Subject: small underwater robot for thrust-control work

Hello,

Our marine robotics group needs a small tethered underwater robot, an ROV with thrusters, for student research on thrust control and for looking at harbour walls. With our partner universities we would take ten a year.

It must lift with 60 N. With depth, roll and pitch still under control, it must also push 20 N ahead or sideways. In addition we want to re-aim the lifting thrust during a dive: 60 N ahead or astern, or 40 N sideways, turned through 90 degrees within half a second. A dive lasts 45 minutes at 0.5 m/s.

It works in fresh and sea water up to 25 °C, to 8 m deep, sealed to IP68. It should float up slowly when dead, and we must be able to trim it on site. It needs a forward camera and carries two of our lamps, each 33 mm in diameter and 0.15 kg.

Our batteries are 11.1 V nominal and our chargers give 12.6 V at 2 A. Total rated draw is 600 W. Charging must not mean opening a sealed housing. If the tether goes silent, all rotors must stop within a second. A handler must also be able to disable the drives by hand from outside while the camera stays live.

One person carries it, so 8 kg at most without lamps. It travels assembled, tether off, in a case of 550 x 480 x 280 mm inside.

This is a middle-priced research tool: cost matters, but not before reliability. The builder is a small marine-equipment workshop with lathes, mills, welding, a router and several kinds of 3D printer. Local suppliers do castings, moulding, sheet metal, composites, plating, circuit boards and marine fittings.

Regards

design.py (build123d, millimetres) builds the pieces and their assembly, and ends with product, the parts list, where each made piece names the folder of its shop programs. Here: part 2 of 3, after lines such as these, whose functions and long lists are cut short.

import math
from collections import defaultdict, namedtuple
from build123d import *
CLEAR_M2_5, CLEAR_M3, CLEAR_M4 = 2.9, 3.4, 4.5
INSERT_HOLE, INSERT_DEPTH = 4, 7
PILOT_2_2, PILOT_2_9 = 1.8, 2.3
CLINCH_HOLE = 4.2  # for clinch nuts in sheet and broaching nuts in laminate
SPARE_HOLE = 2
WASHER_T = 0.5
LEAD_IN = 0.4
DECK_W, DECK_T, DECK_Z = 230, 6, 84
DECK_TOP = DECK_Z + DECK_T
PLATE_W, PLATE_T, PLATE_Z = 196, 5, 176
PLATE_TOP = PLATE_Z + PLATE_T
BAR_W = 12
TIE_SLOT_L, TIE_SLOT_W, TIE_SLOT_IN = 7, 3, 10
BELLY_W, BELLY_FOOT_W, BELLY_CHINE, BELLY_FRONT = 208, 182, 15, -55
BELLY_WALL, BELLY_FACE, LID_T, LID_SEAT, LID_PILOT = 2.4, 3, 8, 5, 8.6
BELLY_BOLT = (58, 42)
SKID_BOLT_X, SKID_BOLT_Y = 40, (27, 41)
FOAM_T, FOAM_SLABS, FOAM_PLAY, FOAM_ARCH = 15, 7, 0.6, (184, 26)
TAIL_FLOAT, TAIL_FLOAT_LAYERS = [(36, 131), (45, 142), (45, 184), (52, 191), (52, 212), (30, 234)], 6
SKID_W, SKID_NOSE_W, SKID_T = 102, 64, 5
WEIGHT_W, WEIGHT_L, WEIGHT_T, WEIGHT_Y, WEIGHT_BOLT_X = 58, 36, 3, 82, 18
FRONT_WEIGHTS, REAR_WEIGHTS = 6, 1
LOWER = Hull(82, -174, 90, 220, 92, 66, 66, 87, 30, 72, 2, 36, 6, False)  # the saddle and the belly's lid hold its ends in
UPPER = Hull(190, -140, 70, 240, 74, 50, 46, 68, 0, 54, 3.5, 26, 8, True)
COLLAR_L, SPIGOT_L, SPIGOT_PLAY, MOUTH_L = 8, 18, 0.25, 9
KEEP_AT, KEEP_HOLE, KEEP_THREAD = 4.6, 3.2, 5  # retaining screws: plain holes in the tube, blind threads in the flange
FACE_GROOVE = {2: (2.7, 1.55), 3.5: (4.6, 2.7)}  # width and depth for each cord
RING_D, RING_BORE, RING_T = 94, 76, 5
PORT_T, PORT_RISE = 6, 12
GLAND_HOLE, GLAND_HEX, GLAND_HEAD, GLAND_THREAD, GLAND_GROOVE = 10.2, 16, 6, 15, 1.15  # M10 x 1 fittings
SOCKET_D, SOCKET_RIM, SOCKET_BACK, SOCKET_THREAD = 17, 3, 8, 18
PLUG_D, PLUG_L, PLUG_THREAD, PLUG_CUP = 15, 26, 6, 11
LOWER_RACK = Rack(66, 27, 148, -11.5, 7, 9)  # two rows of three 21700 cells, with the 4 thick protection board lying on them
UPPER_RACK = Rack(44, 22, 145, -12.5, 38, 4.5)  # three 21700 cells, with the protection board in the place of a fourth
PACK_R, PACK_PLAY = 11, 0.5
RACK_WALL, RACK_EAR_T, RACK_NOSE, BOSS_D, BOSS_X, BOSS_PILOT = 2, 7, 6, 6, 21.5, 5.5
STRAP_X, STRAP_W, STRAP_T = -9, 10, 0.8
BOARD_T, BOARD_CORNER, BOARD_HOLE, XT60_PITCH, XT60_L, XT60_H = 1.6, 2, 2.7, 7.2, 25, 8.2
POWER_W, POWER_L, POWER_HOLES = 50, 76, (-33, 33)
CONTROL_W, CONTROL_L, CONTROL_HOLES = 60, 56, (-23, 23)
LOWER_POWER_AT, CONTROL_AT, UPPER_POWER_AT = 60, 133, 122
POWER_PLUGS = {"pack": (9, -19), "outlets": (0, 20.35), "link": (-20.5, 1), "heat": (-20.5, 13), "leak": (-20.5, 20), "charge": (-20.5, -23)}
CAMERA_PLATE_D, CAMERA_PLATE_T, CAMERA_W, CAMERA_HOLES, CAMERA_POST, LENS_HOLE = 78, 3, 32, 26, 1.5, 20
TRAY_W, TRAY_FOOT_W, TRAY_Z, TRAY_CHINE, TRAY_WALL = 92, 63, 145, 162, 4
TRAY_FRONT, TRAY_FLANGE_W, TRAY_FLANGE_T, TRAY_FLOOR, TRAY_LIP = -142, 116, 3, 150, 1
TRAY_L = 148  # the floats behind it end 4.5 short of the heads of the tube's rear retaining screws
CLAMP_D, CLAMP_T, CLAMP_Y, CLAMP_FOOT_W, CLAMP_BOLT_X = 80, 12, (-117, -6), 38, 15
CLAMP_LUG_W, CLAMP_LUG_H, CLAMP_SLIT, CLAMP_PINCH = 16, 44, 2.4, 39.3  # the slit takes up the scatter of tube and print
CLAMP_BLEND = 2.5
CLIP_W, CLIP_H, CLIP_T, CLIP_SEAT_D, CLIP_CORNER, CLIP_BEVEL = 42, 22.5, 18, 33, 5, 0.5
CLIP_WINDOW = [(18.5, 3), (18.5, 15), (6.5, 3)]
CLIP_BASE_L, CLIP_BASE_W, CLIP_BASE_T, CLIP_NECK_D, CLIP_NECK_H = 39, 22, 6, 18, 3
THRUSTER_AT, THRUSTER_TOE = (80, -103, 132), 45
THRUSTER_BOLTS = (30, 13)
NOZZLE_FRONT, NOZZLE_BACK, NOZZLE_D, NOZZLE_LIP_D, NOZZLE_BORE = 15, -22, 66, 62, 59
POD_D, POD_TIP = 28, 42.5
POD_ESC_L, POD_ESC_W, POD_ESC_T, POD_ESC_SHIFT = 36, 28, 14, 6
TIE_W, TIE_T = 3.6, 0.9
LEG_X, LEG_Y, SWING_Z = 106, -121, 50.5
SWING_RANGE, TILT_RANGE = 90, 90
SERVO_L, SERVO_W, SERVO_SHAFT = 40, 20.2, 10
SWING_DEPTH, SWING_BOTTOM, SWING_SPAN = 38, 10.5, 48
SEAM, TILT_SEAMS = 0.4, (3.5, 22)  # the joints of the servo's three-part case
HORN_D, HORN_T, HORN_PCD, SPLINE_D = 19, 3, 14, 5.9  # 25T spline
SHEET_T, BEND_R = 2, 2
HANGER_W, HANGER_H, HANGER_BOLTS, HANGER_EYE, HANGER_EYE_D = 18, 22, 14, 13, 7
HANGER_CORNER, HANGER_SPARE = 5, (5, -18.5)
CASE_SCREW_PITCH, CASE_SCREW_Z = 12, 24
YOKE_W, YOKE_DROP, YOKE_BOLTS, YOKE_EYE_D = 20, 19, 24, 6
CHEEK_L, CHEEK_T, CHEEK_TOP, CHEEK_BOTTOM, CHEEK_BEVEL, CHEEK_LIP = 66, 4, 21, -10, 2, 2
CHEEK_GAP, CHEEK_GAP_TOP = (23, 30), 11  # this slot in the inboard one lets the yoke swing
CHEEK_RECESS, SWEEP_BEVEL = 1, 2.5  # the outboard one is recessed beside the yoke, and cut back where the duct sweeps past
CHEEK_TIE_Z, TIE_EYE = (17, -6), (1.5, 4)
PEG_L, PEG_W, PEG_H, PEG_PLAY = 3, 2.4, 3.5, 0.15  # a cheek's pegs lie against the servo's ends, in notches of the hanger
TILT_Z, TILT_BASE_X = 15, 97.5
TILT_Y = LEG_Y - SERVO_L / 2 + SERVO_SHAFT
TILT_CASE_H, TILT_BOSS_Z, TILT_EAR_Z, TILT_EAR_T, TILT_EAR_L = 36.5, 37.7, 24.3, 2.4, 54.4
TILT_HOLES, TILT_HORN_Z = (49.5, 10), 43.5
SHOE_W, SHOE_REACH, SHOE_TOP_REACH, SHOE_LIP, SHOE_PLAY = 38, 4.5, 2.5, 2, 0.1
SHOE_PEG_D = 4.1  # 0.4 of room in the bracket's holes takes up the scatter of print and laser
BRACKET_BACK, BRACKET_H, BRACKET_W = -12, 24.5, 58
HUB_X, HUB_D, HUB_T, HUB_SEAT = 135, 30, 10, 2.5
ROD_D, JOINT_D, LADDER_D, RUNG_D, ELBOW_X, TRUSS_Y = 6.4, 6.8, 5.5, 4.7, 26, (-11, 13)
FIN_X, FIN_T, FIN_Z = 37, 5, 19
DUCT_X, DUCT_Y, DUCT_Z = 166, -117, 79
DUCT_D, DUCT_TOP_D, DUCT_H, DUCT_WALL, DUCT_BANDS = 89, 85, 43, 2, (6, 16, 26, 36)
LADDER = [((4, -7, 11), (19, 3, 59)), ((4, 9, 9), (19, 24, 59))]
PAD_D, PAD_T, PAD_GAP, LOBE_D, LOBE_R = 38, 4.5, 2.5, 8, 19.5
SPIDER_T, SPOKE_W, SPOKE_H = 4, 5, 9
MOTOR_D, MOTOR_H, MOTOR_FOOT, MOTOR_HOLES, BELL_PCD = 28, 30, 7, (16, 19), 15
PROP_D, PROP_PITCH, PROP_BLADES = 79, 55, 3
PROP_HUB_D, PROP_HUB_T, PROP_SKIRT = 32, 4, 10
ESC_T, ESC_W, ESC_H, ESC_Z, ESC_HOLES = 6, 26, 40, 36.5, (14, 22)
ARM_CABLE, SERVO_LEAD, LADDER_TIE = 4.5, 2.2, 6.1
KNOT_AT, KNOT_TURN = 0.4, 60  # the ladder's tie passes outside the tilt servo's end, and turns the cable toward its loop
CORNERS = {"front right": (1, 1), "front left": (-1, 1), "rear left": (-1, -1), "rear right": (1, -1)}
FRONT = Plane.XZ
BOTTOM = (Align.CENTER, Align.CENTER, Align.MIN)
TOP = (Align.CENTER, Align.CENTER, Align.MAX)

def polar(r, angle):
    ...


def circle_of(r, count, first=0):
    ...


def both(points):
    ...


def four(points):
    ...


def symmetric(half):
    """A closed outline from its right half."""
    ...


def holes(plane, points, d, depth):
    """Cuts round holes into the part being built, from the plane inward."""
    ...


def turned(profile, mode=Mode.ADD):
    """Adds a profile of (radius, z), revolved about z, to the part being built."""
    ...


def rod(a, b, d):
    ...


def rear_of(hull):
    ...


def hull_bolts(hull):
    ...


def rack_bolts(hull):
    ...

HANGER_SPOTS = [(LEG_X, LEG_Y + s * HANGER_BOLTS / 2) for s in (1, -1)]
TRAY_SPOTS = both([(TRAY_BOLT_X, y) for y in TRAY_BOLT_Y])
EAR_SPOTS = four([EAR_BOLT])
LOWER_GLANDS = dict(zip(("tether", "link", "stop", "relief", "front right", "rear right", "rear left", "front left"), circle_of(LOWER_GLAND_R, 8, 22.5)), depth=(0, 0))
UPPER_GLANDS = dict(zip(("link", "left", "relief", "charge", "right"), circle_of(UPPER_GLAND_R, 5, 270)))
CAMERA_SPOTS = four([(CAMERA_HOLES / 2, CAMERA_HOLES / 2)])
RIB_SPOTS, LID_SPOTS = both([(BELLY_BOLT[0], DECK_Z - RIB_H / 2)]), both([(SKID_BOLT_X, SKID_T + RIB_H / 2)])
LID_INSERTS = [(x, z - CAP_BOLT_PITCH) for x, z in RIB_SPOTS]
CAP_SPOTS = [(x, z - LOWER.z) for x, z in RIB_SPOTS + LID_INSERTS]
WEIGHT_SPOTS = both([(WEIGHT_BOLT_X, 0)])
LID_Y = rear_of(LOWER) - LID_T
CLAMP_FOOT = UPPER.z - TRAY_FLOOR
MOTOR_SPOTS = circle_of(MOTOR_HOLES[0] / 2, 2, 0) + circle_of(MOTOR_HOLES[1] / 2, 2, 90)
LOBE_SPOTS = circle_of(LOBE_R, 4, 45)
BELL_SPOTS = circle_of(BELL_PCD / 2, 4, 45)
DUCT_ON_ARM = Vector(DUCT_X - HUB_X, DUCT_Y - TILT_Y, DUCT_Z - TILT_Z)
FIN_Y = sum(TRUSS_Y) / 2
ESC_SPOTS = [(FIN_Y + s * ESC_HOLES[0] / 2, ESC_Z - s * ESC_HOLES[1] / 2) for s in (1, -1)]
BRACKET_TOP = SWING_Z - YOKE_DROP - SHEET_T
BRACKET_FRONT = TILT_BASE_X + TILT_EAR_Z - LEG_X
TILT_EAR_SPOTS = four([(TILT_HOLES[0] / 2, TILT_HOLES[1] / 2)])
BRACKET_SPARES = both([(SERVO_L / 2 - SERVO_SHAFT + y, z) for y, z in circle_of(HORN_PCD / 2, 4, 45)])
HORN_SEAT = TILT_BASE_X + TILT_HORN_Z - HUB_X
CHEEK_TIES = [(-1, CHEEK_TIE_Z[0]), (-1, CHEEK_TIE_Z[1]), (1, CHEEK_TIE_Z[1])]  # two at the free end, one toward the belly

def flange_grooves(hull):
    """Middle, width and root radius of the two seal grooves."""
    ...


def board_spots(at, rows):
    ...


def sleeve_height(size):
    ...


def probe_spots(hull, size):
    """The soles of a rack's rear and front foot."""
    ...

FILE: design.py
# ---- Tray, clamps and clips

def make_tray():
    """The origin is on the floor under the deck's middle."""
    outer, inner, top = TRAY_W / 2, TRAY_W / 2 - TRAY_WALL, PLATE_TOP + TRAY_FLANGE_T
    half = [(TRAY_FOOT_W / 2, TRAY_Z), (outer, TRAY_CHINE), (outer, PLATE_TOP), (TRAY_FLANGE_W / 2, PLATE_TOP), (TRAY_FLANGE_W / 2, top),
            (inner + 2, top), (inner, top - 2), (inner, TRAY_CHINE + 2), (TRAY_FOOT_W / 2 - 1.5, TRAY_FLOOR)]
    with BuildPart() as tray:
        with BuildSketch(FRONT.offset(-TRAY_FRONT)) as section:
            Polygon(*symmetric(half), align=None)
            fillet([v for v in section.vertices() if v.Y < TRAY_CHINE + 3], 5)
        extrude(amount=TRAY_L, dir=(0, 1, 0))
        chamfer([e for e in tray.edges().group_by(Axis.Y)[0] if e.center().Z < PLATE_Z], TRAY_LIP)
        holes(Plane.XY.offset(top), TRAY_SPOTS, CLEAR_M3, TRAY_FLANGE_T)
        holes(Plane.XY.offset(TRAY_FLOOR), both([(CLAMP_BOLT_X, y) for y in CLAMP_Y]), CLEAR_M3, TRAY_FLOOR - TRAY_Z)
    return tray.part


def make_tube_clamp():
    """A slit ring on a foot, drawn shut by one screw through its lugs."""
    with BuildPart() as clamp:
        with BuildSketch() as section:
            Circle(CLAMP_D / 2)
            Polygon(*symmetric([(CLAMP_FOOT_W / 2, -CLAMP_FOOT), polar(CLAMP_D / 2 - 0.1, -32)]), align=None)
            Rectangle(CLAMP_LUG_W, CLAMP_LUG_H, align=(Align.CENTER, Align.MIN))
            fillet([v for v in section.vertices() if CLAMP_D / 4 < v.Y < CLAMP_D / 2], CLAMP_BLEND)
            Circle(UPPER.tube_d / 2 + 0.05, mode=Mode.SUBTRACT)
            Rectangle(CLAMP_SLIT, CLAMP_LUG_H, align=(Align.CENTER, Align.MIN), mode=Mode.SUBTRACT)
        extrude(amount=CLAMP_T / 2, both=True)
        holes(Plane.YZ.offset(CLAMP_LUG_W), [(CLAMP_PINCH, 0)], CLEAR_M2_5, 2 * CLAMP_LUG_W)
        holes(Plane.YZ.offset(CLAMP_D / 2), [(CLAMP_PINCH, 0)], 5, CLAMP_D / 2 - 5)
        with BuildSketch(Plane.YZ.offset(-4.5)):
            with Locations((CLAMP_PINCH, 0)):
                RegularPolygon(2.6, 6, major_radius=False, rotation=30)
        extrude(amount=-CLAMP_D / 2, mode=Mode.SUBTRACT)
        holes(FRONT.offset(CLAMP_FOOT), both([(CLAMP_BOLT_X, 0)]), INSERT_HOLE, 6)
    return clamp.part


def make_clip_base():
    with BuildPart() as base:
        with BuildSketch():
            RectangleRounded(CLIP_BASE_L, CLIP_BASE_W, 1.5)
        extrude(amount=CLIP_BASE_T)
        Cylinder(CLIP_NECK_D / 2, CLIP_BASE_T + CLIP_NECK_H, align=BOTTOM)
        holes(Plane.XY.offset(CLIP_BASE_T), four([(THRUSTER_BOLTS[0] / 2, THRUSTER_BOLTS[1] / 2)]), CLEAR_M3, CLIP_BASE_T)
        holes(Plane.XY.offset(CLIP_BASE_T + CLIP_NECK_H), [(0, 0)], INSERT_HOLE, INSERT_DEPTH + 1)
    return base.part


def make_clip():
    """An open cradle for a lamp, which is tied in through the windows; one screw sets it on its base."""
    with BuildPart() as clip:
        with BuildSketch(FRONT) as section:
            Rectangle(CLIP_W, CLIP_H, align=(Align.CENTER, Align.MIN))
            chamfer(section.vertices().group_by(Axis.Y)[0], CLIP_CORNER - 1)
            fillet([v for v in section.vertices() if v.Y < CLIP_CORNER], CLIP_CORNER)
            with Locations((0, CLIP_H)):
                Circle(CLIP_SEAT_D / 2, mode=Mode.SUBTRACT)
            with BuildSketch(mode=Mode.SUBTRACT) as windows:
                Polygon(*CLIP_WINDOW, align=None)
                fillet(windows.vertices().sort_by_distance((CLIP_W / 2, 0, 0))[0], 4)
                fillet([v for v in windows.vertices() if v.Y > 12 or v.X < 10], 1.3)
                mirror(about=Plane.YZ)
        extrude(amount=CLIP_T / 2, both=True)
        chamfer([e for e in clip.edges() if abs(e.center().Y) > CLIP_T / 2 - 0.1], CLIP_BEVEL)
        with Locations((0, 0, 2.5 + 5)):
            CounterBoreHole(CLEAR_M3 / 2, 3.1, 5, 10)
    return clip.part


# ---- Thrusters; x points to the cone's tip

def blade(stations, pitch, thickness):
    """A blade along x that screws about z, from stations of (radius, chord)."""
    with BuildPart() as part:
        for r, chord in stations:
            with BuildSketch(Plane.YZ.offset(r)):
                SlotOverall(chord, thickness, rotation=math.degrees(math.atan(pitch / (2 * math.pi * r))))
        loft()
    return part.part


def make_thruster_body():
    outer, lip, bore, top = NOZZLE_D / 2, NOZZLE_LIP_D / 2, NOZZLE_BORE / 2, PLATE_Z - THRUSTER_AT[2]
    with BuildPart() as body:
        with BuildSketch():
            with BuildLine():
                ThreePointArc((NOZZLE_FRONT - 0.7, bore), (NOZZLE_FRONT, bore + 0.75), (NOZZLE_FRONT - 0.7, lip))
                ThreePointArc((NOZZLE_FRONT - 0.7, lip), (-4, outer - 0.5), (NOZZLE_BACK + 1, outer))
                ThreePointArc((NOZZLE_BACK + 1, outer), (NOZZLE_BACK, outer - 1), (NOZZLE_BACK + 1, outer - 2))
                TangentArc((-8, bore), (NOZZLE_BACK + 1, outer - 2), tangent=(-1, 0))
                Line((-8, bore), (NOZZLE_FRONT - 0.7, bore))
            make_face()
            with BuildLine():
                Polyline((POD_TIP, 0), (-13, 0), (-13, 10), (2, 10), (2, POD_D / 2), (NOZZLE_FRONT, POD_D / 2), (NOZZLE_FRONT, POD_D / 2 - 0.6))
                ThreePointArc((NOZZLE_FRONT, POD_D / 2 - 0.6), (30, 9.3), (POD_TIP, 0))
            make_face()
        revolve(axis=Axis.X)
        for angle in (60, 180, 300):
            with BuildSketch(Plane.XY.rotated((angle, 0, 0)).offset(POD_D / 2 - 2)):
                with Locations((11, 0)):
                    SlotOverall(6, 3.2)
            extrude(amount=bore + 2.7 - POD_D / 2)
        with BuildSketch(Plane.XY.offset(bore + 0.9)):
            with Locations((-1, 0)):
                SlotOverall(26, 11)
        extrude(amount=top - bore - 0.9)
        with BuildSketch(Plane.XY.offset(top)):
            RectangleRounded(CLIP_BASE_L - 2, CLIP_BASE_W - 2, 3)
        extrude(amount=-7)
        holes(Plane.XY.offset(top), four([(THRUSTER_BOLTS[0] / 2, THRUSTER_BOLTS[1] / 2)]), 3, 6)
    return body.part


def make_thruster_rotor():
    vane = blade([(12, 13), (18, 16), (24, 17), (29, 14)], 75, 1.4)
    with BuildPart() as rotor:
        with Locations((0, 0, -7)):
            with PolarLocations(0, 4, 15):
                add(vane)
        Cylinder(NOZZLE_BORE / 2 - 1.3, 60, mode=Mode.INTERSECT)
        turned([(0, -21), (7, -21), (11.5, -19), (13.5, -15), (13.5, 1.5), (0, 1.5)])
        holes(Plane.XY.offset(1.5), [(0, 0)], 20.2, 14.7)
    return rotor.part


def make_left_thruster_rotor():
    with BuildPart() as rotor:
        add(mirror(make_thruster_rotor(), Plane.XZ, mode=Mode.PRIVATE))
    return rotor.part


def make_pod_controller():
    with BuildPart() as pod:
        with BuildSketch(Plane.YZ):
            SlotOverall(POD_ESC_W, POD_ESC_T)
        extrude(amount=POD_ESC_L / 2, both=True)
        fillet([e for e in pod.edges() if abs(e.center().X) > POD_ESC_L / 2 - 0.1], 4.5)
    return pod.part


# ---- Cable ties and straps; each lies round z

def band(posts, width, head=None, thickness=TIE_T, tail=6):
    """A band drawn tight round circles of (x, y, radius), listed anticlockwise; head is its lock's (x, y, angle)."""
    def outline(grow):
        with BuildSketch() as sketch:
            with BuildLine():
                spans = []
                for (x, y, r), (u, v, s) in zip(posts, posts[1:] + posts[:1]):
                    angle = math.degrees(math.atan2(v - y, u - x) - math.acos((r - s) / math.hypot(u - x, v - y)))
                    spans.append(Line(Vector(x, y) + Vector(polar(r + grow, angle)), Vector(u, v) + Vector(polar(s + grow, angle))))
                for a, b in zip(spans, spans[1:] + spans[:1]):
                    TangentArc(a @ 1, b @ 0, tangent=a % 1)
            make_face()
        return sketch.sketch

    with BuildPart() as part:
        extrude(outline(thickness), amount=width / 2, both=True)
        if head:
            with Locations(Location((head[0], head[1], 0), (0, 0, head[2]))):
                Box(4.5, 5, width + 1.6, align=(Align.MIN, Align.CENTER, Align.CENTER))
                Box(tail, thickness, width, align=(Align.MIN, Align.CENTER, Align.CENTER))
        extrude(outline(0), amount=width, both=True, mode=Mode.SUBTRACT)
    return part.part


def box_posts(x0, y0, x1, y1, r=0.05):
    return [(x0 + r, y0 + r, r), (x1 - r, y0 + r, r), (x1 - r, y1 - r, r), (x0 + r, y1 - r, r)]


CHEEK_OUT = SERVO_W / 2 + CHEEK_T


def make_cheek_tie():
    """Through both cheeks and round their ends; it draws them onto the servo's flanks."""
    return band(box_posts(-CHEEK_OUT, -CHEEK_L / 2, CHEEK_OUT, -CHEEK_GAP[1]), TIE_W, (CHEEK_OUT + 0.3, 0.5 - CHEEK_L / 2, 0))


def make_ladder_tie():
    """Two crossed loops: one round the ladder's rod, one round the cable."""
    loops = [(Location(), LADDER_D / 2 + 0.03), (Location((0, LADDER_TIE, 0), (0, 90, 0)), ARM_CABLE / 2 + 0.1)]
    with BuildPart() as part:
        for grow, width, mode in ((TIE_T, 2.5, Mode.ADD), (0, 10, Mode.SUBTRACT)):
            for place, r in loops:
                with Locations(place):
                    Cylinder(r + grow, width, mode=mode)
        with Locations((0, LADDER_TIE + ARM_CABLE / 2 + 2.2, 0)):
            Box(4, 3.6, 3.6)
    return part.part


def make_bar_tie():
    cables = [(3.5, -PLATE_T - 2.4, 2.3), (BAR_W - 3.5, -PLATE_T - 2.4, 2.3)]
    corners = box_posts(0, -PLATE_T, BAR_W, 0)
    return band([corners[0], *cables, *corners[1:]], TIE_W, (3, 0.3, 90), tail=9.5)


POD_R = POD_ESC_T / 2
POD_FLAT = POD_ESC_W / 2 - POD_R
SLOT_EDGE = TIE_SLOT_W / 2 - TIE_SLOT_IN


def make_edge_tie():
    """Round a controller that stands against the plate's edge; x points out from that edge and y is 0 on the plate's underside."""
    corners = box_posts(SLOT_EDGE, 0, 0, PLATE_T)
    return band([corners[0], (POD_R, -POD_R - POD_FLAT, POD_R), (POD_R, POD_FLAT - POD_R, POD_R), corners[3]], TIE_W, (POD_ESC_T + 0.3, -POD_R, 0))


def make_flat_tie():
    """Round a controller that lies under the plate's corner."""
    corners = box_posts(SLOT_EDGE, 0, 0, PLATE_T)
    return band([(SLOT_EDGE + POD_R, -POD_R, POD_R), (SLOT_EDGE + POD_R + 2 * POD_FLAT, -POD_R, POD_R), corners[2], corners[3]], TIE_W, (8, 2.2, 70))


def strap(size):
    """Through the rack's roof and floor, across the pack's face."""
    return band(box_posts(-sleeve_height(size) / 2, STRAP_T + PACK_PLAY, sleeve_height(size) / 2, RACK_NOSE), STRAP_W, thickness=STRAP_T)


def make_strap():
    return strap(LOWER_RACK)


def make_short_strap():
    return strap(UPPER_RACK)


# ---- Legs

def u_section(left, right, web, sign):
    """Sheet bent to a U between two outer faces; its web's outer face lies at web and its long legs point to sign."""
    with BuildSketch() as section:
        for inset, mode in ((0, Mode.ADD), (SHEET_T, Mode.SUBTRACT)):
            with Locations(((left + right) / 2, web + sign * 50)):
                RectangleRounded(right - left - 2 * inset, 100 - 2 * inset, BEND_R + SHEET_T - inset, mode=mode)
    return section.sketch


def make_swing_servo():
    """Two-shaft servo; the origin is on its axis, which runs along y."""
    with BuildPart() as case:
        with BuildSketch(FRONT):
            with Locations((0, SERVO_L / 2 - SWING_BOTTOM)):
                RectangleRounded(SERVO_W, SERVO_L, 2.5)
        extrude(amount=SWING_DEPTH / 2, both=True)
        Cylinder(6, SWING_DEPTH + 3, rotation=(90, 0, 0))
        with Locations((-SERVO_W / 2, 0, CASE_SCREW_Z)):
            Cylinder(2.2, 6, rotation=(0, 90, 0))
        holes(FRONT.offset(SWING_SPAN), [(0, 0)], SPLINE_D + 0.1, 2 * SWING_SPAN)
        for y in (SWING_DEPTH / 2, 6 - SWING_DEPTH / 2):
            holes(FRONT.offset(y), both([(CASE_SCREW_PITCH / 2, CASE_SCREW_Z)]), PILOT_2_2, 6)
    return case.part


def make_swing_output():
    """The servo's shaft with its horn and idler disc."""
    with BuildPart() as output:
        Cylinder(SPLINE_D / 2, SWING_SPAN, rotation=(90, 0, 0))
        with Locations(*[(0, s * (SWING_SPAN - HORN_T) / 2) for s in (1, -1)]):
            Cylinder(HORN_D / 2, HORN_T, rotation=(90, 0, 0))
        holes(FRONT.offset(SWING_SPAN), circle_of(HORN_PCD / 2, 4), 2.5, 2 * SWING_SPAN)
    return output.part


def hanger_leg():
    """One leg of the hanger, with y = 0 at the deck's underside."""
    with BuildSketch() as leg:
        Rectangle(HANGER_W, HANGER_H, align=(Align.CENTER, Align.MAX))
        fillet(leg.vertices().group_by(Axis.Y)[0], HANGER_CORNER)
        with Locations(*both([(SERVO_W / 2, SWING_Z + CHEEK_TOP - PEG_H / 2 - DECK_Z)])):
            Rectangle(2 * (PEG_L + PEG_PLAY), PEG_H + 2 * PEG_PLAY, mode=Mode.SUBTRACT)
        with Locations(*both([HANGER_SPARE])):
            Circle(SPARE_HOLE / 2, mode=Mode.SUBTRACT)
        with Locations((0, -HANGER_EYE)):
            Circle(HANGER_EYE_D / 2, mode=Mode.SUBTRACT)
        with Locations(*both([(CASE_SCREW_PITCH / 2, SWING_Z + CASE_SCREW_Z - DECK_Z)])):
            Circle(1.25, mode=Mode.SUBTRACT)
    return leg.sketch


def make_hanger():
    outer = SWING_DEPTH / 2 + SHEET_T
    with BuildPart() as hanger:
        extrude(Plane.YZ * u_section(-outer, outer, 0, -1), amount=HANGER_W, both=True)
        extrude(FRONT * hanger_leg(), amount=2 * outer, both=True, mode=Mode.INTERSECT)
        holes(Plane.XY, [(0, s * HANGER_BOLTS / 2) for s in (1, -1)], CLINCH_HOLE, SHEET_T)
    return hanger.part


def yoke_leg():
    """One leg of the yoke, with its origin on the swing axis."""
    with BuildSketch() as leg:
        Circle(YOKE_W / 2)
        Rectangle(YOKE_W, YOKE_DROP + SHEET_T, align=(Align.CENTER, Align.MAX))
        Circle(YOKE_EYE_D / 2, mode=Mode.SUBTRACT)
        with Locations(*circle_of(HORN_PCD / 2, 4)):
            Circle(1.35, mode=Mode.SUBTRACT)
        with Locations(*both([polar(HORN_PCD / 2, -45)])):
            Circle(SPARE_HOLE / 2, mode=Mode.SUBTRACT)
    return leg.sketch


def make_yoke():
    outer = SWING_SPAN / 2 + SHEET_T
    with BuildPart() as yoke:
        extrude(Plane.YZ * u_section(-outer, outer, -YOKE_DROP - SHEET_T, 1), amount=YOKE_W, both=True)
        extrude(FRONT * yoke_leg(), amount=2 * outer, both=True, mode=Mode.INTERSECT)
        holes(Plane.XY.offset(-YOKE_DROP), [(0, s * YOKE_BOLTS / 2) for s in (1, -1)], CLEAR_M3, SHEET_T)
    return yoke.part


def bracket_plan(back, front):
    """The tilt bracket from above, between two ends: it widens to two tabs with a gap for the servo."""
    root = BRACKET_FRONT - BEND_R - SHEET_T - 2
    half = [(back, SERVO_L / 2), (-2, SERVO_L / 2), (root - 1, BRACKET_W / 2), (front, BRACKET_W / 2)]
    with BuildSketch() as plan:
        Polygon(*[(x, -y) for x, y in half], *reversed(half), align=None)
        with Locations((root, 0)):
            RectangleRounded(BRACKET_W, SERVO_L + 0.6, 1.5, align=(Align.MIN, Align.CENTER), mode=Mode.SUBTRACT)
    return plan.sketch


def make_tilt_bracket():
    """A back plate and two tabs for the servo's ears; the origin is the middle of the face under the yoke."""
    axis = TILT_Z - BRACKET_TOP
    with BuildPart() as bracket:
        extrude(FRONT * u_section(BRACKET_BACK, BRACKET_FRONT, 0, -1), amount=BRACKET_W, both=True)
        extrude(bracket_plan(BRACKET_BACK, BRACKET_FRONT), amount=BRACKET_H, dir=(0, 0, -1), mode=Mode.INTERSECT)
        holes(Plane.XY, [(0, s * YOKE_BOLTS / 2) for s in (1, -1)], CLINCH_HOLE, SHEET_T)
        holes(Plane.YZ.offset(BRACKET_FRONT), [(y, axis + z) for y, z in TILT_EAR_SPOTS], CLEAR_M3, SHEET_T)
        holes(Plane.YZ.offset(BRACKET_BACK + SHEET_T), both([(SERVO_L / 2 - SERVO_SHAFT, axis)]), CLEAR_M4, SHEET_T)
        holes(Plane.YZ.offset(BRACKET_BACK + SHEET_T), [(y, axis + z) for y, z in BRACKET_SPARES], SPARE_HOLE, SHEET_T)
    return bracket.part


def make_servo_shoe():
    """Holds the servo's heel, so that the bracket's tabs are not bent; its pegs sit in the back plate. The origin is the middle of the servo's bottom"""
    back, inner, top = LEG_X + BRACKET_BACK + SHEET_T - TILT_BASE_X, SERVO_W / 2 + SHOE_PLAY, BRACKET_TOP - SHEET_T - TILT_Z - SHOE_PLAY
    with BuildPart() as shoe:
        with BuildSketch(FRONT):
            Polygon((back, -inner - SHOE_LIP), (SHOE_REACH, -inner - SHOE_LIP), (SHOE_REACH, -inner - LEAD_IN), (SHOE_REACH - 1, -inner), (-SHOE_PLAY, -inner), (-SHOE_PLAY, inner),
                    (SHOE_TOP_REACH - LEAD_IN, inner), (SHOE_TOP_REACH, inner + LEAD_IN), (SHOE_TOP_REACH, top), (back + BEND_R, top), (back, top - BEND_R), align=None)
        extrude(amount=SHOE_W / 2, both=True)
        with BuildSketch(Plane.YZ.offset(back)):
            with Locations(*both([(SERVO_L / 2 - SERVO_SHAFT, 0)])):
                Circle(SHOE_PEG_D / 2)
        extrude(amount=-SHEET_T)
    return shoe.part


def make_tilt_servo():
    """Standard servo, with ear holes on 49.5 x 10; the origin is on its axis, on the bottom of the case."""
    middle = SERVO_L / 2 - SERVO_SHAFT
    with BuildPart() as case:
        with BuildSketch():
            with Locations((middle, 0)):
                RectangleRounded(SERVO_L, SERVO_W, 1.5)
        extrude(amount=TILT_CASE_H)
        chamfer(case.edges().group_by(Axis.Z)[-1], 1.4)
        with BuildSketch(*[Plane.XY.offset(z) for z in TILT_SEAMS]):
            with Locations((middle, 0)):
                Rectangle(SERVO_L + 1, SERVO_W + 1)
                RectangleRounded(SERVO_L - SEAM, SERVO_W - SEAM, 1.3, mode=Mode.SUBTRACT)
        extrude(amount=-SEAM, mode=Mode.SUBTRACT)
        Cylinder(6.5, TILT_BOSS_Z, align=BOTTOM)
        with BuildSketch(Plane.XY.offset(TILT_EAR_Z)):
            with Locations((middle, 0)):
                RectangleRounded(TILT_EAR_L, 19, 1)
            with Locations(*[(middle + x + math.copysign(2, x), y) for x, y in TILT_EAR_SPOTS]):
                Rectangle(3, 2.4, mode=Mode.SUBTRACT)
        extrude(amount=TILT_EAR_T)
        holes(Plane.XY.offset(TILT_CASE_H), [(middle + x, y) for x, y in TILT_EAR_SPOTS], CLEAR_M4, TILT_CASE_H)
        with Locations((-SERVO_SHAFT, 0, 6)):
            Cone(4.5, 1.8, 3, rotation=(0, -90, 0), align=BOTTOM)  # sealant round the lead
        holes(Plane.XY.offset(TILT_BOSS_Z), [(0, 0)], SPLINE_D + 0.1, 10)
    return case.part


def make_tilt_output():
    """The servo's shaft with its disc horn."""
    with BuildPart() as output:
        turned([(0, TILT_BOSS_Z - 9.8), (SPLINE_D / 2, TILT_BOSS_Z - 9.8), (SPLINE_D / 2, TILT_BOSS_Z + 0.3), (4.5, TILT_BOSS_Z + 0.3), (4.5, TILT_HORN_Z - HORN_T),
                (HORN_D / 2, TILT_HORN_Z - HORN_T), (HORN_D / 2, TILT_HORN_Z), (0, TILT_HORN_Z)])
        holes(Plane.XY.offset(TILT_HORN_Z), circle_of(HORN_PCD / 2, 4, 45), 2.5, HORN_T)
    return output.part

def cheek(ties, gap_depth):
    """A guard that is strapped to the swing servo's flank; x points away from the servo. ties: the end and the height of each."""
    stub = SERVO_W / 2 - PEG_PLAY
    with BuildPart() as part:
        with BuildSketch(FRONT):
            Polygon((0, CHEEK_BOTTOM), (CHEEK_T - CHEEK_BEVEL, CHEEK_BOTTOM), (CHEEK_T, CHEEK_BOTTOM + CHEEK_BEVEL), (CHEEK_T, CHEEK_TOP), (0, CHEEK_TOP), align=None)
        extrude(amount=CHEEK_L / 2, both=True)
        with Locations(*[(-CHEEK_LIP / 2, s * (CHEEK_L / 2 + CHEEK_GAP[1]) / 2, CHEEK_TOP) for s in (1, -1)]):
            Box(CHEEK_LIP, CHEEK_L / 2 - CHEEK_GAP[1], CHEEK_TOP - CHEEK_BOTTOM, align=TOP)
        with Locations(*[(-stub / 2, s * (CHEEK_L / 2 + CHEEK_GAP[1]) / 2, z) for s, z in ties]):  # behind each tie, these meet those of the other cheek
            Box(stub, CHEEK_L / 2 - CHEEK_GAP[1], TIE_W)
        with Locations(*[(-PEG_L / 2, s * ((SWING_DEPTH + PEG_W) / 2 + PEG_PLAY), CHEEK_TOP) for s in (1, -1)]):
            Box(PEG_L, PEG_W, PEG_H, align=TOP)
        with Locations(*[(0, s * sum(CHEEK_GAP) / 2, CHEEK_GAP_TOP) for s in (1, -1)]):
            Box(2 * gap_depth, CHEEK_GAP[1] - CHEEK_GAP[0], CHEEK_L, align=TOP, mode=Mode.SUBTRACT)
        for s, z in ties:  # the lower ties' eyes run out at the bottom edge
            with Locations((0, s * (CHEEK_GAP[1] - TIE_EYE[0] / 2), z + TIE_EYE[1] / 2)):
                Box(2 * CHEEK_T, TIE_EYE[0], TIE_EYE[1] if z > CHEEK_GAP_TOP else CHEEK_L, align=TOP, mode=Mode.SUBTRACT)
    return part.part


def make_cheek():
    """The inboard cheek; it is alike at both ends, and fits every leg."""
    return cheek([(s, z) for s in (1, -1) for z in CHEEK_TIE_Z], CHEEK_T)


def make_right_cheek():
    """The outboard cheek; toward the belly, at +y, its upper corner follows the sweep of the duct's lower rim, and has no tie."""
    axis, rim = Axis((0, TILT_Y - LEG_Y, TILT_Z - SWING_Z), (-1, 0, 0)), DUCT_ON_ARM.Z
    with BuildPart() as part:
        add(cheek(CHEEK_TIES, CHEEK_RECESS))
        with BuildSketch(Plane(axis.position, x_dir=(1, 0, 0), z_dir=(0, -1, 0))):
            Polygon((CHEEK_T, rim - SWEEP_BEVEL), (CHEEK_T, rim + DUCT_H), (-CHEEK_T, rim + DUCT_H), (-CHEEK_T, rim), (CHEEK_T - SWEEP_BEVEL, rim), align=None)
        revolve(axis=axis, revolution_arc=TILT_RANGE, mode=Mode.SUBTRACT)
    return part.part


def make_left_cheek():
    with BuildPart() as part:
        add(mirror(make_right_cheek(), Plane.XZ, mode=Mode.PRIVATE))
    return part.part


def make_right_arm():
    """Hub, ladder, truss and fin under the duct's pad; the origin is on the tilt axis, at the hub's inner face."""
    pad = Plane((DUCT_ON_ARM.X, DUCT_ON_ARM.Y, DUCT_ON_ARM.Z - PAD_GAP - PAD_T))
    elbows = [Vector(ELBOW_X, y, 0) for y in TRUSS_Y]
    heels = [Vector(FIN_X + FIN_T - JOINT_D / 2 - 0.2, y, FIN_Z + FIN_T / 2) for y in TRUSS_Y]
    with BuildPart() as arm:
        with BuildSketch(Plane.YZ):
            Circle(HUB_D / 2)
        extrude(amount=HUB_T)
        fillet(arm.edges().filter_by(GeomType.CIRCLE), 1.5)
        with BuildSketch(Plane((FIN_X + FIN_T / 2, FIN_Y, FIN_Z))):
            RectangleRounded(FIN_T, TRUSS_Y[1] - TRUSS_Y[0] + FIN_T, 2)
        extrude(amount=pad.origin.Z + PAD_T / 2 - FIN_Z)
        for y, elbow, heel in zip(TRUSS_Y, elbows, heels):
            rod((HUB_T - 4, 11 * y / abs(y), 0), elbow, ROD_D)
            rod(elbow, heel, ROD_D)
        rod(*elbows, RUNG_D)
        with Locations(*elbows, *heels):
            Sphere(JOINT_D / 2)
        for foot, head in LADDER:
            rod(foot, head, LADDER_D)
        rod(*[Vector(foot) * 0.4 + Vector(head) * 0.6 for foot, head in LADDER], RUNG_D)
        with BuildSketch(pad):
            Circle(PAD_D / 2)
            with Locations(*LOBE_SPOTS):
                Circle(LOBE_D / 2 + 0.5)
        extrude(amount=PAD_T)
        with BuildSketch(pad.offset(PAD_T)):
            with Locations(*LOBE_SPOTS):
                Circle(LOBE_D / 2)
        extrude(amount=PAD_GAP)
        holes(pad.offset(PAD_T + PAD_GAP), LOBE_SPOTS, INSERT_HOLE, INSERT_DEPTH - 1)
        holes(Plane.YZ.offset(HORN_SEAT), [(0, 0)], HORN_D + 0.5, HORN_SEAT)
        holes(Plane.YZ.offset(HUB_T), [(0, 0)], 6, HUB_T)  # reaches the horn's centre screw
        holes(Plane.YZ.offset(HUB_T), circle_of(HORN_PCD / 2, 4, 45), CLEAR_M2_5, HUB_T)
        holes(Plane.YZ.offset(HUB_T), circle_of(HORN_PCD / 2, 4, 45), 5, HUB_T - HORN_SEAT - HUB_SEAT)
        holes(Plane.YZ.offset(FIN_X + FIN_T), ESC_SPOTS + [(2 * FIN_Y - y, z) for y, z in ESC_SPOTS], CLEAR_M3, FIN_T)
    return arm.part


def make_left_arm():
    with BuildPart() as arm:
        add(mirror(make_right_arm(), Plane.XZ, mode=Mode.PRIVATE))
    return arm.part


def make_duct():
    def wall(z, depth=0):
        return (DUCT_D + (DUCT_TOP_D - DUCT_D) * z / DUCT_H) / 2 - depth, z

    inner = DUCT_D / 2 - DUCT_WALL
    with BuildPart() as duct:
        bands = [p for z in DUCT_BANDS for p in (wall(z - 1), wall(z, 0.2), wall(z + 1))]
        turned([wall(0, DUCT_WALL), wall(0, LEAD_IN), wall(LEAD_IN), *bands, wall(DUCT_H - LEAD_IN), wall(DUCT_H, LEAD_IN), wall(DUCT_H, DUCT_WALL)])
        with BuildSketch():  # the motor's spider
            Circle(PAD_D / 2)
        extrude(amount=SPIDER_T)
        with BuildSketch():
            with PolarLocations(LOBE_R, 4, 45):
                Circle(LOBE_D / 2 + 0.5)
                Rectangle(inner + 0.5 - LOBE_R, SPOKE_W, align=(Align.MIN, Align.CENTER))
        extrude(amount=SPOKE_H)
        holes(Plane.XY.offset(SPOKE_H), LOBE_SPOTS + MOTOR_SPOTS, CLEAR_M3, SPOKE_H)
        holes(Plane.XY.offset(SPIDER_T), [(0, 0)], 7, SPIDER_T)
    return duct.part


def make_motor_stator():
    with BuildPart() as stator:
        turned([(2.05, 0), (MOTOR_D / 2 - 1, 0), (MOTOR_D / 2, 1), (MOTOR_D / 2, MOTOR_FOOT), (11, MOTOR_FOOT), (11, MOTOR_H - 5.5), (2.05, MOTOR_H - 5.5)])
        holes(Plane.XY.offset(6), MOTOR_SPOTS, 3, 6)
    return stator.part


def make_motor_bell():
    with BuildPart() as bell:
        turned([(0, 0.5), (2, 0.5), (2, MOTOR_H - 5.3), (11.4, MOTOR_H - 5.3), (11.4, MOTOR_FOOT + 0.5), (MOTOR_D / 2, MOTOR_FOOT + 0.5), (MOTOR_D / 2, MOTOR_H - 0.5),
                (MOTOR_D / 2 - 0.5, MOTOR_H), (3, MOTOR_H), (3, MOTOR_H + 2), (0, MOTOR_H + 2)])
        holes(Plane.XY.offset(MOTOR_H), BELL_SPOTS, 3, 4.6)
    return bell.part


def make_right_propeller():
    """A cup over the motor's bell; the origin is on the bell's top."""
    vane = blade([(14.6, 17), (23, 23), (32, 25), (PROP_D / 2 + 1, 17)], PROP_PITCH, 1.8)
    hub, bore = PROP_HUB_D / 2, MOTOR_D / 2 + 0.3
    with BuildPart() as propeller:
        with Locations((0, 0, (PROP_HUB_T - PROP_SKIRT) / 2)):
            with PolarLocations(0, PROP_BLADES):
                add(vane)
        Cylinder(PROP_D / 2, DUCT_H, mode=Mode.INTERSECT)
        turned([(0, -PROP_SKIRT), (hub, -PROP_SKIRT), (hub, PROP_HUB_T - 1), (hub - 1, PROP_HUB_T), (0, PROP_HUB_T)])
        turned([(0, -PROP_SKIRT), (bore + LEAD_IN, -PROP_SKIRT), (bore, LEAD_IN - PROP_SKIRT), (bore, 0), (3.15, 0), (3.15, PROP_HUB_T), (0, PROP_HUB_T)], Mode.SUBTRACT)
        holes(Plane.XY.offset(PROP_HUB_T), BELL_SPOTS, CLEAR_M3, PROP_HUB_T)
    return propeller.part


def make_left_propeller():
    with BuildPart() as propeller:
        add(mirror(make_right_propeller(), Plane.XZ, mode=Mode.PRIVATE))
    return propeller.part


def make_flat_controller():
    with BuildPart() as case:
        with BuildSketch():
            RectangleRounded(ESC_H, ESC_W, 3)
        extrude(amount=ESC_T)
        chamfer(case.edges().group_by(Axis.Z)[-1], 0.6)
        holes(Plane.XY.offset(ESC_T), four([(ESC_HOLES[1] / 2, ESC_HOLES[0] / 2)]), CLEAR_M3, ESC_T)
    return case.part


# ---- Standard parts

def screw(d, length, head, socket):
    """head: its outline of (radius, z) from the shank outward; socket: the drive's size across flats and its depth."""
    with BuildPart() as part:
        top = head[-1][1]
        turned([(0, -length), (0.38 * d, -length), (d / 2, 0.12 * d - length), *head, (0, top)])
        with BuildSketch(Plane.XY.offset(top)):
            RegularPolygon(socket[0] / 2, 6, major_radius=False)
        extrude(amount=-socket[1], mode=Mode.SUBTRACT)
    return part.part


def cap_screw(d, length):
    r, key = {2: (1.9, 1.5), 2.5: (2.25, 2), 3: (2.75, 2.5), 4: (3.5, 3)}[d]
    return screw(d, length, [(d / 2, 0), (r, 0), (r, 0.9 * d), (0.91 * r, d)], (key, 0.55 * d))


def button_screw(d, length):
    return screw(d, length, [(d / 2, 0), (2.85, 0), (2.85, 0.25), (2.3, 1), (1.3, 1.65)], (2, 1.04))


def sunk_screw(d, length):
    return screw(d, length, [(d / 2, -0.62 * d), (1.12 * d, 0)], (2, 1.1))


def tapping_screw(d, length):
    r, h = {2.2: (2.1, 1.83), 2.9: (2.75, 2.41)}[d]
    with BuildPart() as part:
        turned([(0, -length), (0.1 * d, -length), (d / 2, 0.8 * d - length), (d / 2, 0), (r, 0), (r, h / 2), (0.66 * r, h), (0, h)])
        with BuildSketch(Plane.XY.offset(h)):
            Rectangle(r, 0.2 * r)
            Rectangle(0.2 * r, r)
        extrude(amount=-h / 2, mode=Mode.SUBTRACT)
    return part.part


def nut(d, flats, height, collar=0):
    corner = flats / math.sqrt(3)
    bevel = (corner - flats / 2) * 0.8
    with BuildPart() as part:
        with BuildSketch():
            RegularPolygon(flats / 2, 6, major_radius=False)
        extrude(amount=height)
        turned([(0, 0), (flats / 2 - 0.02, 0), (corner + 0.02, bevel), (corner + 0.02, height - bevel), (flats / 2 - 0.02, height), (0, height)], Mode.INTERSECT)
        if collar:
            turned([(0, height), (0.47 * flats, height), (0.4 * flats, collar), (0, collar)])
        Hole(d / 2)
    return part.part


def sleeve(*profile):
    with BuildPart() as part:
        turned(profile)
    return part.part


def o_ring(bore, cord):
    with BuildPart() as part:
        Torus((bore + cord) / 2, cord / 2)
    return part.part


# ---- Where each copy lies, what carries it and when it goes in

places, bodies, joins = defaultdict(list), defaultdict(list), []
X, Y, Z = Vector(1, 0, 0), Vector(0, 1, 0), Vector(0, 0, 1)
FLIP = Rot(180, 0, 0)


def mirrored(v, m):
    v = Vector(v)
    return Vector(v.X * m[0], v.Y * m[1], v.Z)


def at(origin, z=Z, x=X, m=(1, 1)):
    """A place given for the front right corner, carried over to the corner m."""
    return Plane(mirrored(origin, m), x_dir=mirrored(x, m), z_dir=mirrored(z, m)).location


def fit(piece, place, body="frame"):
    places[piece].append(place)
    bodies[body].append(name := f"{piece}-{len(places[piece])}")
    return name


def put(copies, way=None, travel=0, aside=None):
    """A step of the assembly; aside is a second move, where the way in isn't straight."""
    step = {"put": [copies] if isinstance(copies, str) else list(copies)}
    if aside:
        return step | {"path": [way * travel, aside]}
    return step | {"from": [round(v, 4) for v in way], "travel": travel} if way else step


def fasten(piece, face, spots, travel, body="frame", lift=0, into=None, aside=None):
    """Screws, nuts, washers or inserts on spots of a face, which come in along its z."""
    copies = [fit(piece, face * Pos(x, y, lift), body) for x, y in spots]
    joins.extend([copy, into, "press"] for copy in copies if into)  # clinched in sheet, broached into laminate, or knurled and melted into a print
    return put(copies, face.z_axis.direction, travel, aside)


def nuts(piece, face, spots, depth, body="frame", travel=10, turn=0, aside=None):
    """Nuts that lie depth behind the face of their screws."""
    return put([fit(piece, face * Pos(x, y, -depth) * FLIP * Rot(0, 0, turn), body) for x, y in spots], -face.z_axis.direction, travel, aside)


def tie(piece, place, *around, body="frame"):
    copy = fit(piece, place, body)
    joins.extend([copy, other, "tie"] for other in around)
    return {"put": [copy], "in_place": "tied"}


def stick(piece, place, onto, way, travel=30):
    """A float or a probe that is glued on."""
    copy = fit(piece, place)
    joins.append([copy, onto, "glue"])
    return put(copy, way, travel)


def layers(piece, spots, onto, way, travel=30):
    """Foam layers, each glued to the one before."""
    steps = []
    for place in spots:
        steps.append(stick(piece, place, steps[-1]["put"][0] if steps else onto, way, travel))
    return steps


def group(name, steps):
    return {"group": name, "steps": steps}


def level(z):
    return Pos(0, 0, z)


def ends_of(hull):
    return at((0, hull.front, hull.z), -Y, X), at((0, rear_of(hull), hull.z), Y, -X)


def rack_place(hull):
    return Pos(0, rear_of(hull) - COLLAR_L - SPIGOT_L, hull.z)


LOWER_POWER = rack_place(LOWER) * Pos(0, -LOWER_POWER_AT, LOWER_RACK.board_z)
UPPER_POWER = rack_place(UPPER) * Pos(0, -UPPER_POWER_AT, UPPER_RACK.board_z)
CONTROL = rack_place(LOWER) * Pos(0, -CONTROL_AT, LOWER_RACK.board_z)
SPIGOT_END = Pos(0, 0, -COLLAR_L - SPIGOT_L)
LADDER_RISE = Vector(LADDER[1][1]) - Vector(LADDER[1][0])
LADDER_KNOT = Plane(Vector(HUB_X, TILT_Y, TILT_Z) + Vector(LADDER[1][0]) + LADDER_RISE * KNOT_AT,
                    x_dir=Y.cross(LADDER_RISE).rotate(Axis((0, 0, 0), LADDER_RISE), KNOT_TURN), z_dir=LADDER_RISE)


def sealed_flange(name, hull, end):
    rings = [fit(f"{name} seal ring", end * Pos(0, 0, z)) for z, _, _ in flange_grooves(hull)]
    face = fit(f"{name} face ring", end * Pos(0, 0, -FACE_GROOVE[hull.cord][1] / 2))
    return [put(fit(f"{name} flange", end)), {"put": rings, "in_place": "opened"}, put(face, end.z_axis.direction, 10)]


def loaded_rack(name, hull, size, power):
    origin = rack_place(hull)
    rack_copy = fit(f"{name} rack", origin)
    board_copy = fit("Power board", power)
    connectors = [fit(piece, power * Pos(*POWER_PLUGS[key], BOARD_T)) for piece, key in (("Pack plug", "pack"), ("Outlet plug", "outlets"))]
    joins.extend([copy, board_copy, "solder"] for copy in connectors)
    return [put(rack_copy, -Y, 20), fasten("Cap screw M2.5x12", origin * at((0, -RACK_EAR_T, 0), -Y), rack_bolts(hull), 16),
            *[stick("Leak probe", origin * Pos(spot) * FLIP, rack_copy, -Z) for spot in probe_spots(hull, size)],
            put(board_copy, Z, 30), put(connectors, Z, 20), fasten("Tapping screw 2.2x6.5", power, board_spots(0, POWER_HOLES), 12, lift=BOARD_T)]


def strapped_pack(name, hull, size, strap_piece):
    """The pack slides in from the front. It is charged in place, and comes out only when it is worn."""
    origin = rack_place(hull) * Pos(0, -size.pack_end, size.pack_z)
    return [put(fit(f"{name} pack", origin), -Y, hull.tube_l), tie(strap_piece, origin * at((STRAP_X, -size.pack_l, 0), X, Z), f"{name} rack-1")]


def washered(piece, face, spots, travel, body="frame"):
    return [fasten("Washer " + piece.split()[-1].split("x")[0], face, spots, 5, body), fasten(piece, face, spots, travel, body, lift=WASHER_T)]


def rear_cap(name, hull, end, spots, sockets, fittings):
    """Sockets go in from inside and the other fittings from outside; both are given as {spot's name: piece}."""
    face, inner, outer = end * level(hull.cap_t), [spots[key] for key in sockets], [spots[key] for key in fittings]
    steps = [put(fit(f"{name} cap", end)), nuts("Gland ring", end, inner, GLAND_GROOVE / 2),
             put([fit(piece, end * Pos(*spots[key])) for key, piece in sockets.items()], -Y, 30), fasten("Gland nut", face, inner, 22),
             fasten("Gland ring", face, outer, 20, lift=GLAND_GROOVE / 2),
             put([fit(piece, face * Pos(*spots[key])) for key, piece in fittings.items()], Y, 30), nuts("Gland nut", end, outer, 0, travel=22)]
    return [group(f"{name} cap", steps), put(f"@{name} cap", Y, 30)]


def plugs(hull, spots, pieces):
    """Plugs and blanking caps, screwed onto their sockets."""
    seat = ends_of(hull)[1] * level(SOCKET_THREAD - PLUG_THREAD)
    return put([fit(piece, seat * Pos(*spots[key])) for key, piece in pieces.items()], Y, 15)


def tube_place(hull):
    return at((0, hull.front + COLLAR_L + hull.tube_l / 2, hull.z), -Y)


def lower_cap():
    tail = ends_of(LOWER)[1]
    return [*rear_cap("Lower", LOWER, tail, LOWER_GLANDS, {"tether": "Tether socket", "link": "Link socket", "stop": "Stop socket"}, {"relief": "Relief valve", "depth": "Depth sensor"}),
            fasten("Cap screw M3x20", tail, CAP_SPOTS[:2], 25, lift=LOWER.cap_t), fasten("Cap screw M3x12", tail, CAP_SPOTS[2:], 18, lift=LOWER.cap_t)]


def penetrators():
    """Each comes potted on its leg's leads, and is fitted while the cap's inner face lies open. A flat of its head faces the cap's middle, for the forked key that holds it."""
    tail, spots, steps = ends_of(LOWER)[1], [LOWER_GLANDS[corner] for corner in CORNERS], []
    for corner, (x, y) in zip(CORNERS, spots):
        seat = tail * Pos(x, y, LOWER.cap_t) * Rot(0, 0, math.degrees(math.atan2(y, x)) + 90)
        bolt, potting = fit("Leg penetrator", seat), fit("Potting", seat * level(GLAND_HEAD))
        joins.append([potting, bolt, "glue"])
        steps += [group(f"{corner} penetrator", [put(bolt), {"put": [potting], "in_place": "poured"}, nuts("Gland ring", seat, [(0, 0)], -GLAND_GROOVE / 2, travel=20)]),
                  put(f"@{corner} penetrator", Y, 20)]
    return steps + [nuts("Penetrator nut", tail, spots, 0, travel=22)]


def lower_tail():
    """The rear flange with its rack drops through the deck's slot and goes back onto the cap. It stays there, so no cable is disturbed when the tube is drawn off."""
    tail = ends_of(LOWER)[1]
    steps = [*sealed_flange("Lower", LOWER, tail), *loaded_rack("Lower", LOWER, LOWER_RACK, LOWER_POWER),
             put(fit("Control board", CONTROL), Z, 30), fasten("Tapping screw 2.2x6.5", CONTROL, board_spots(0, CONTROL_HOLES), 12, lift=BOARD_T)]
    return [group("lower tail", steps), put("@lower tail", -Y, 15, aside=Z * 70), fasten("Cap screw M2.5x12", tail, hull_bolts(LOWER), 20, lift=LOWER.cap_t)]


def lower_nose():
    """Pack, tube and nose go in from the front of the finished frame; the four ear screws hold them. The camera's lead hangs 200 out of the tube's mouth, where it is plugged in and pulled."""
    nose = ends_of(LOWER)[0]
    plate = nose * SPIGOT_END
    back = plate * level(-CAMERA_PLATE_T)
    steps = [*sealed_flange("Lower", LOWER, nose), put(fit("Camera plate", plate), Y, 10),
             fasten("Cap screw M2.5x8", back * Rot(0, 180, 0), rack_bolts(LOWER), 14), put(fit("Camera", back), Y, 30),
             fasten("Cap screw M2x6", back * Rot(0, 180, 0), CAMERA_SPOTS, 10, lift=CAMERA_POST + BOARD_T),
             put(fit("Dome", nose), -Y, 20), put(fit("Dome ring", nose), -Y, 45), fasten("Cap screw M2.5x10", nose, hull_bolts(LOWER), 14, lift=RING_T)]
    return [*strapped_pack("Lower", LOWER, LOWER_RACK, "Strap"), put(fit("Lower tube", tube_place(LOWER)), -Y, LOWER.tube_l + 20),
            group("lower nose", steps), put("@lower nose", -Y, 45), fasten("Cap screw M2.5x16", nose, EAR_SPOTS, 20, lift=RING_T)]


def tube_clamps():
    steps = []
    for k, y in enumerate(CLAMP_Y):
        clamp = fit("Tube clamp", at((0, y, UPPER.z), -Y))
        joins.append([clamp, "Upper tube-1", "clamp"])
        pinch = at((5, y, UPPER.z + CLAMP_PINCH), X, Z)
        steps += [group(f"clamp {k + 1}", [put(clamp), fasten("Insert M3", at((0, y, TRAY_FLOOR), -Z), both([(CLAMP_BOLT_X, 0)]), 8, into=clamp)]),
                  put(f"@clamp {k + 1}", Y * (2 * k - 1), 30 + 100 * k), nuts("Nut M2.5", pinch, [(0, 0)], 9.5, travel=16, turn=30), fasten("Cap screw M2.5x12", pinch, [(0, 0)], 20)]
    return steps


def upper_hull():
    """The upper tube on its tray drops into the top plate's window last. With its three plugs off, it lifts out and is opened on the bench."""
    nose, tail = ends_of(UPPER)
    front = [*sealed_flange("Upper", UPPER, nose), put(fit("Port", nose), -Y, 20), *washered("Cap screw M2.5x12", nose * level(PORT_T), hull_bolts(UPPER), 16)]
    rear = [*sealed_flange("Upper", UPPER, tail), *loaded_rack("Upper", UPPER, UPPER_RACK, UPPER_POWER), *strapped_pack("Upper", UPPER, UPPER_RACK, "Short strap"),
            *rear_cap("Upper", UPPER, tail, UPPER_GLANDS, {"link": "Link socket", "left": "Thruster socket", "right": "Thruster socket", "charge": "Charge socket"}, {"relief": "Relief valve"}),
            *washered("Cap screw M2.5x14", tail * level(UPPER.cap_t), hull_bolts(UPPER), 20)]
    keep = [(s * (UPPER.tube_l / 2 - KEEP_AT), 0) for s in (1, -1)]
    tray = fit("Tray", Pos())
    floats = layers("Tail float", [at((0, TRAY_FRONT + TRAY_L + k * FOAM_T, 0), Y, -X) for k in range(TAIL_FLOAT_LAYERS)], tray, Y, UPPER.tube_l / 2)
    steps = [put(fit("Upper tube", tube_place(UPPER))), *tube_clamps(), put(tray, -Z, 50),
             fasten("Cap screw M3x10", at((0, 0, TRAY_Z), -Z, -X), both([(CLAMP_BOLT_X, y) for y in CLAMP_Y]), 14), *floats,
             group("upper nose", front), put("@upper nose", -Y, 45), group("upper tail", rear), put("@upper tail", Y, UPPER.tube_l),
             *[fasten("Button screw M3x8", at(tube_place(UPPER).position + X * s * UPPER.tube_d / 2, X * s, Y), keep, 12) for s in (1, -1)]]
    return [group("upper hull", steps), put("@upper hull", Z, 60), fasten("Cap screw M3x10", level(PLATE_TOP + TRAY_FLANGE_T), TRAY_SPOTS, 16),
            plugs(UPPER, UPPER_GLANDS, {"link": "Link plug", "left": "Thruster plug", "right": "Thruster plug", "charge": "Socket cap"})]


def trim_stack(y, count):
    top = Pos(0, y, SKID_T + count * WEIGHT_T)
    return [*[put(fit("Trim weight", Pos(0, y, SKID_T + k * WEIGHT_T)), Z, 10) for k in range(count)],
            fasten("Sunk screw M3x30", Pos(0, y, 0) * FLIP, WEIGHT_SPOTS, 35), fasten("Lock nut M3", top, WEIGHT_SPOTS, 25)]


def belly():
    """The belly takes the lower tube's rear cap on the bench, and goes up under the deck with it."""
    shell = fit("Belly", Pos())
    lid = at((0, LID_Y, 0), Y, -X)
    lid_copy = fit("Belly lid", lid)
    slabs = layers("Float slab", [at((0, LID_Y - (k + 1) * FOAM_T, 0), Y, -X) for k in range(FOAM_SLABS)], lid_copy, -Y)
    skid_spots = four([(SKID_BOLT_X, y) for y in SKID_BOLT_Y])
    steps = [put(shell), fasten("Insert M3", level(DECK_Z), four([BELLY_BOLT]), 8, into=shell), fasten("Insert M3", level(SKID_T) * FLIP, skid_spots, 8, into=shell),
             fasten("Insert M3", lid, RIB_SPOTS, 8, into=shell), group("lid", [put(lid_copy), fasten("Insert M3", lid * level(LID_T), LID_INSERTS, 8, into=lid_copy), *slabs]),
             put("@lid", Y, LID_Y - BELLY_FRONT), fasten("Tapping screw 2.9x13", lid, LID_SPOTS, 20, lift=LID_SEAT),
             put([fit("Skid", Rot(0, 0, turn)) for turn in (0, 180)], -Z, 10), fasten("Sunk screw M3x10", FLIP, skid_spots, 14),
             *trim_stack(-WEIGHT_Y, FRONT_WEIGHTS), *trim_stack(WEIGHT_Y, REAR_WEIGHTS), *lower_cap()]
    return [group("belly", steps), put("@belly", -Z, 60), *washered("Cap screw M3x12", level(DECK_TOP), four([BELLY_BOLT]), 18)]


def leg(corner, m):
    swing, arm, rotor = (f"{corner} {link}" for link in ("yoke", "arm", "propeller"))
    hand = "Right" if m[0] == m[1] else "Left"
    out, pivot = X * m[0], Vector(LEG_X, LEG_Y, SWING_Z)
    centre = [(0, 0)]

    case, output = fit("Swing servo", at(pivot, m=m)), fit("Swing output", at(pivot, m=m), swing)
    hanger_place = at((LEG_X, LEG_Y, DECK_Z), m=m)
    hanger = fit("Hanger", hanger_place)
    steps = [put(hanger), fasten("Clinch nut M3", hanger_place * level(-SHEET_T) * FLIP, [(0, s * HANGER_BOLTS / 2) for s in (1, -1)], 6, into=hanger),
             put([case, output], -Z, 30)]
    for s in (1, -1):
        steps.append(fasten("Tapping screw 2.2x6.5", at(pivot + Y * s * (SWING_DEPTH / 2 + SHEET_T) + Z * CASE_SCREW_Z, Y * s, m=m), both([(CASE_SCREW_PITCH / 2, 0)]), 10))

    tilt = at((TILT_BASE_X, TILT_Y, TILT_Z), X, Y, m)
    tilt_case, tilt_output = fit("Tilt servo", tilt, swing), fit("Tilt output", tilt, arm)
    web, web_spots = at(pivot - Z * YOKE_DROP, m=m), [(0, s * YOKE_BOLTS / 2) for s in (1, -1)]
    tabs = at((LEG_X + BRACKET_FRONT - SHEET_T, LEG_Y, TILT_Z), -X, Y, m)
    bracket = fit("Tilt bracket", at((LEG_X, LEG_Y, BRACKET_TOP), m=m), swing)
    steps += [group(swing, [put(bracket), fasten("Clinch nut M3", web * level(-2 * SHEET_T) * FLIP, web_spots, 6, swing, into=bracket),
                            put(fit("Yoke", at(pivot, m=m), swing), Z, 10), fasten("Button screw M3x6", web, web_spots, 10, swing),
                            put(fit("Servo shoe", at((TILT_BASE_X, LEG_Y, TILT_Z), m=m), swing), out, 2.3, aside=-Z * 30),
                            put([tilt_case, tilt_output], out, 6, aside=-Z * 30), fasten("Cap screw M3x10", tabs, TILT_EAR_SPOTS, 14, swing),
                            nuts("Washer M3", tabs, TILT_EAR_SPOTS, SHEET_T + TILT_EAR_T, swing),
                            nuts("Lock nut M3", tabs, TILT_EAR_SPOTS, SHEET_T + TILT_EAR_T + WASHER_T, swing, turn=30)]), put(f"@{swing}", -Z, 30)]
    for s in (1, -1):
        steps.append(fasten("Cap screw M2.5x5", at(pivot + Y * s * (SWING_SPAN / 2 + SHEET_T), Y * s, m=m), circle_of(HORN_PCD / 2, 4), 8, swing))

    cheeks = [fit(piece, at(pivot + X * s * SERVO_W / 2, x=X * s, m=m)) for piece, s in ((f"{hand} cheek", 1), ("Cheek", -1))]
    steps += [put(cheeks[0], out, 30), put(cheeks[1], -out, 30)]
    # The lower ties' locks lie inboard, clear of the duct's sweep and of the arm's cable
    for (end, z), lock in zip(CHEEK_TIES, (-m[1], -m[0], -m[0])):
        steps.append(tie("Cheek tie", at(mirrored(pivot + Z * z, m), -Z * lock * end * m[1], X * lock), *cheeks))

    hub = at((HUB_X, TILT_Y, TILT_Z), m=m)
    strut = fit(f"{hand} arm", hub, arm)
    duct = at((DUCT_X, DUCT_Y, DUCT_Z), m=m)
    fin = at((HUB_X + FIN_X + FIN_T, TILT_Y + FIN_Y, TILT_Z + ESC_Z), X, Z, m)
    fin_face = at((HUB_X + FIN_X + FIN_T + ESC_T, TILT_Y, TILT_Z), X, Y, m)
    fin_spots = [(y, z * m[0] * m[1]) for y, z in ESC_SPOTS]
    motor = duct * level(SPIDER_T)
    stator, bell = fit("Motor stator", motor, arm), fit("Motor bell", motor, rotor)
    steps += [group(arm, [put(strut), fasten("Insert M3", duct, LOBE_SPOTS, 8, arm, into=strut), put(fit("Duct controller", fin, arm), out, 10),
                          fasten("Cap screw M3x20", fin_face, fin_spots[:1], 24, arm), fasten("Cap screw M3x16", fin_face, fin_spots[1:], 20, arm),
                          nuts("Nut M3", fin_face, fin_spots, FIN_T + ESC_T, arm, travel=10),
                          tie("Ladder tie", at(LADDER_KNOT.origin, LADDER_KNOT.z_dir * m[0] * m[1], LADDER_KNOT.x_dir * m[0] * m[1], m) * Rot(0, 0, 90 - 90 * m[0] * m[1]), strut, body=arm)]),
              put(f"@{arm}", out, 15), fasten("Cap screw M2.5x6", tilt * level(TILT_HORN_Z + HUB_SEAT), circle_of(HORN_PCD / 2, 4, 45), 50, arm),
              group(f"{corner} duct", [put(fit("Duct", duct, arm)), put([stator, bell], Z, 45), fasten("Button screw M3x8", duct * FLIP, MOTOR_SPOTS, 12, arm)]),
              put(f"@{corner} duct", Z, 10), fasten("Button screw M3x14", duct * level(SPOKE_H), LOBE_SPOTS, 45, arm),
              put(fit(f"{hand} propeller", motor * level(MOTOR_H), rotor), Z, 30), fasten("Button screw M3x8", motor * level(MOTOR_H + PROP_HUB_T), BELL_SPOTS, 12, rotor)]

    # Each range holds with the other joint at 0; swung out, the tilt toward the belly ends at BELLY_SIDE_TILT
    # The duct's 17 N lie 60 from the swing axis and ask 1.02 N m of its servo, 64% of the rating
    joints.extend([
        {"name": f"{corner} swing", "type": "hinge", "on": "frame", "moves": swing, "at": mirrored(pivot, m), "axis": Y * m[0], "range": [0, SWING_RANGE], "lifted": True},
        {"name": f"{corner} tilt", "type": "hinge", "on": swing, "moves": arm, "at": tilt.position, "axis": X, "range": [-TILT_RANGE, TILT_RANGE], "lifted": True},
        {"name": f"{corner} rotor", "type": "hinge", "on": arm, "moves": rotor, "at": motor.position, "axis": Z * m[0] * m[1]}])
    drives.extend([
        {"joint": f"{corner} swing", "by": [case, output], "rated": 1.6, "peak": 5.0, "speed": 450, "brake": False},
        {"joint": f"{corner} tilt", "by": [tilt_case, tilt_output], "rated": 0.64, "peak": 2.0, "speed": 400, "brake": False},
        {"joint": f"{corner} rotor", "by": [stator, bell], "rated": 0.16, "peak": 0.25, "speed": 18000, "brake": False}])
    return [group(f"{corner} leg", steps), put(f"@{corner} leg", -Z, 60), *washered("Cap screw M3x10", level(DECK_TOP), [(x * m[0], y * m[1]) for x, y in HANGER_SPOTS], 18)]
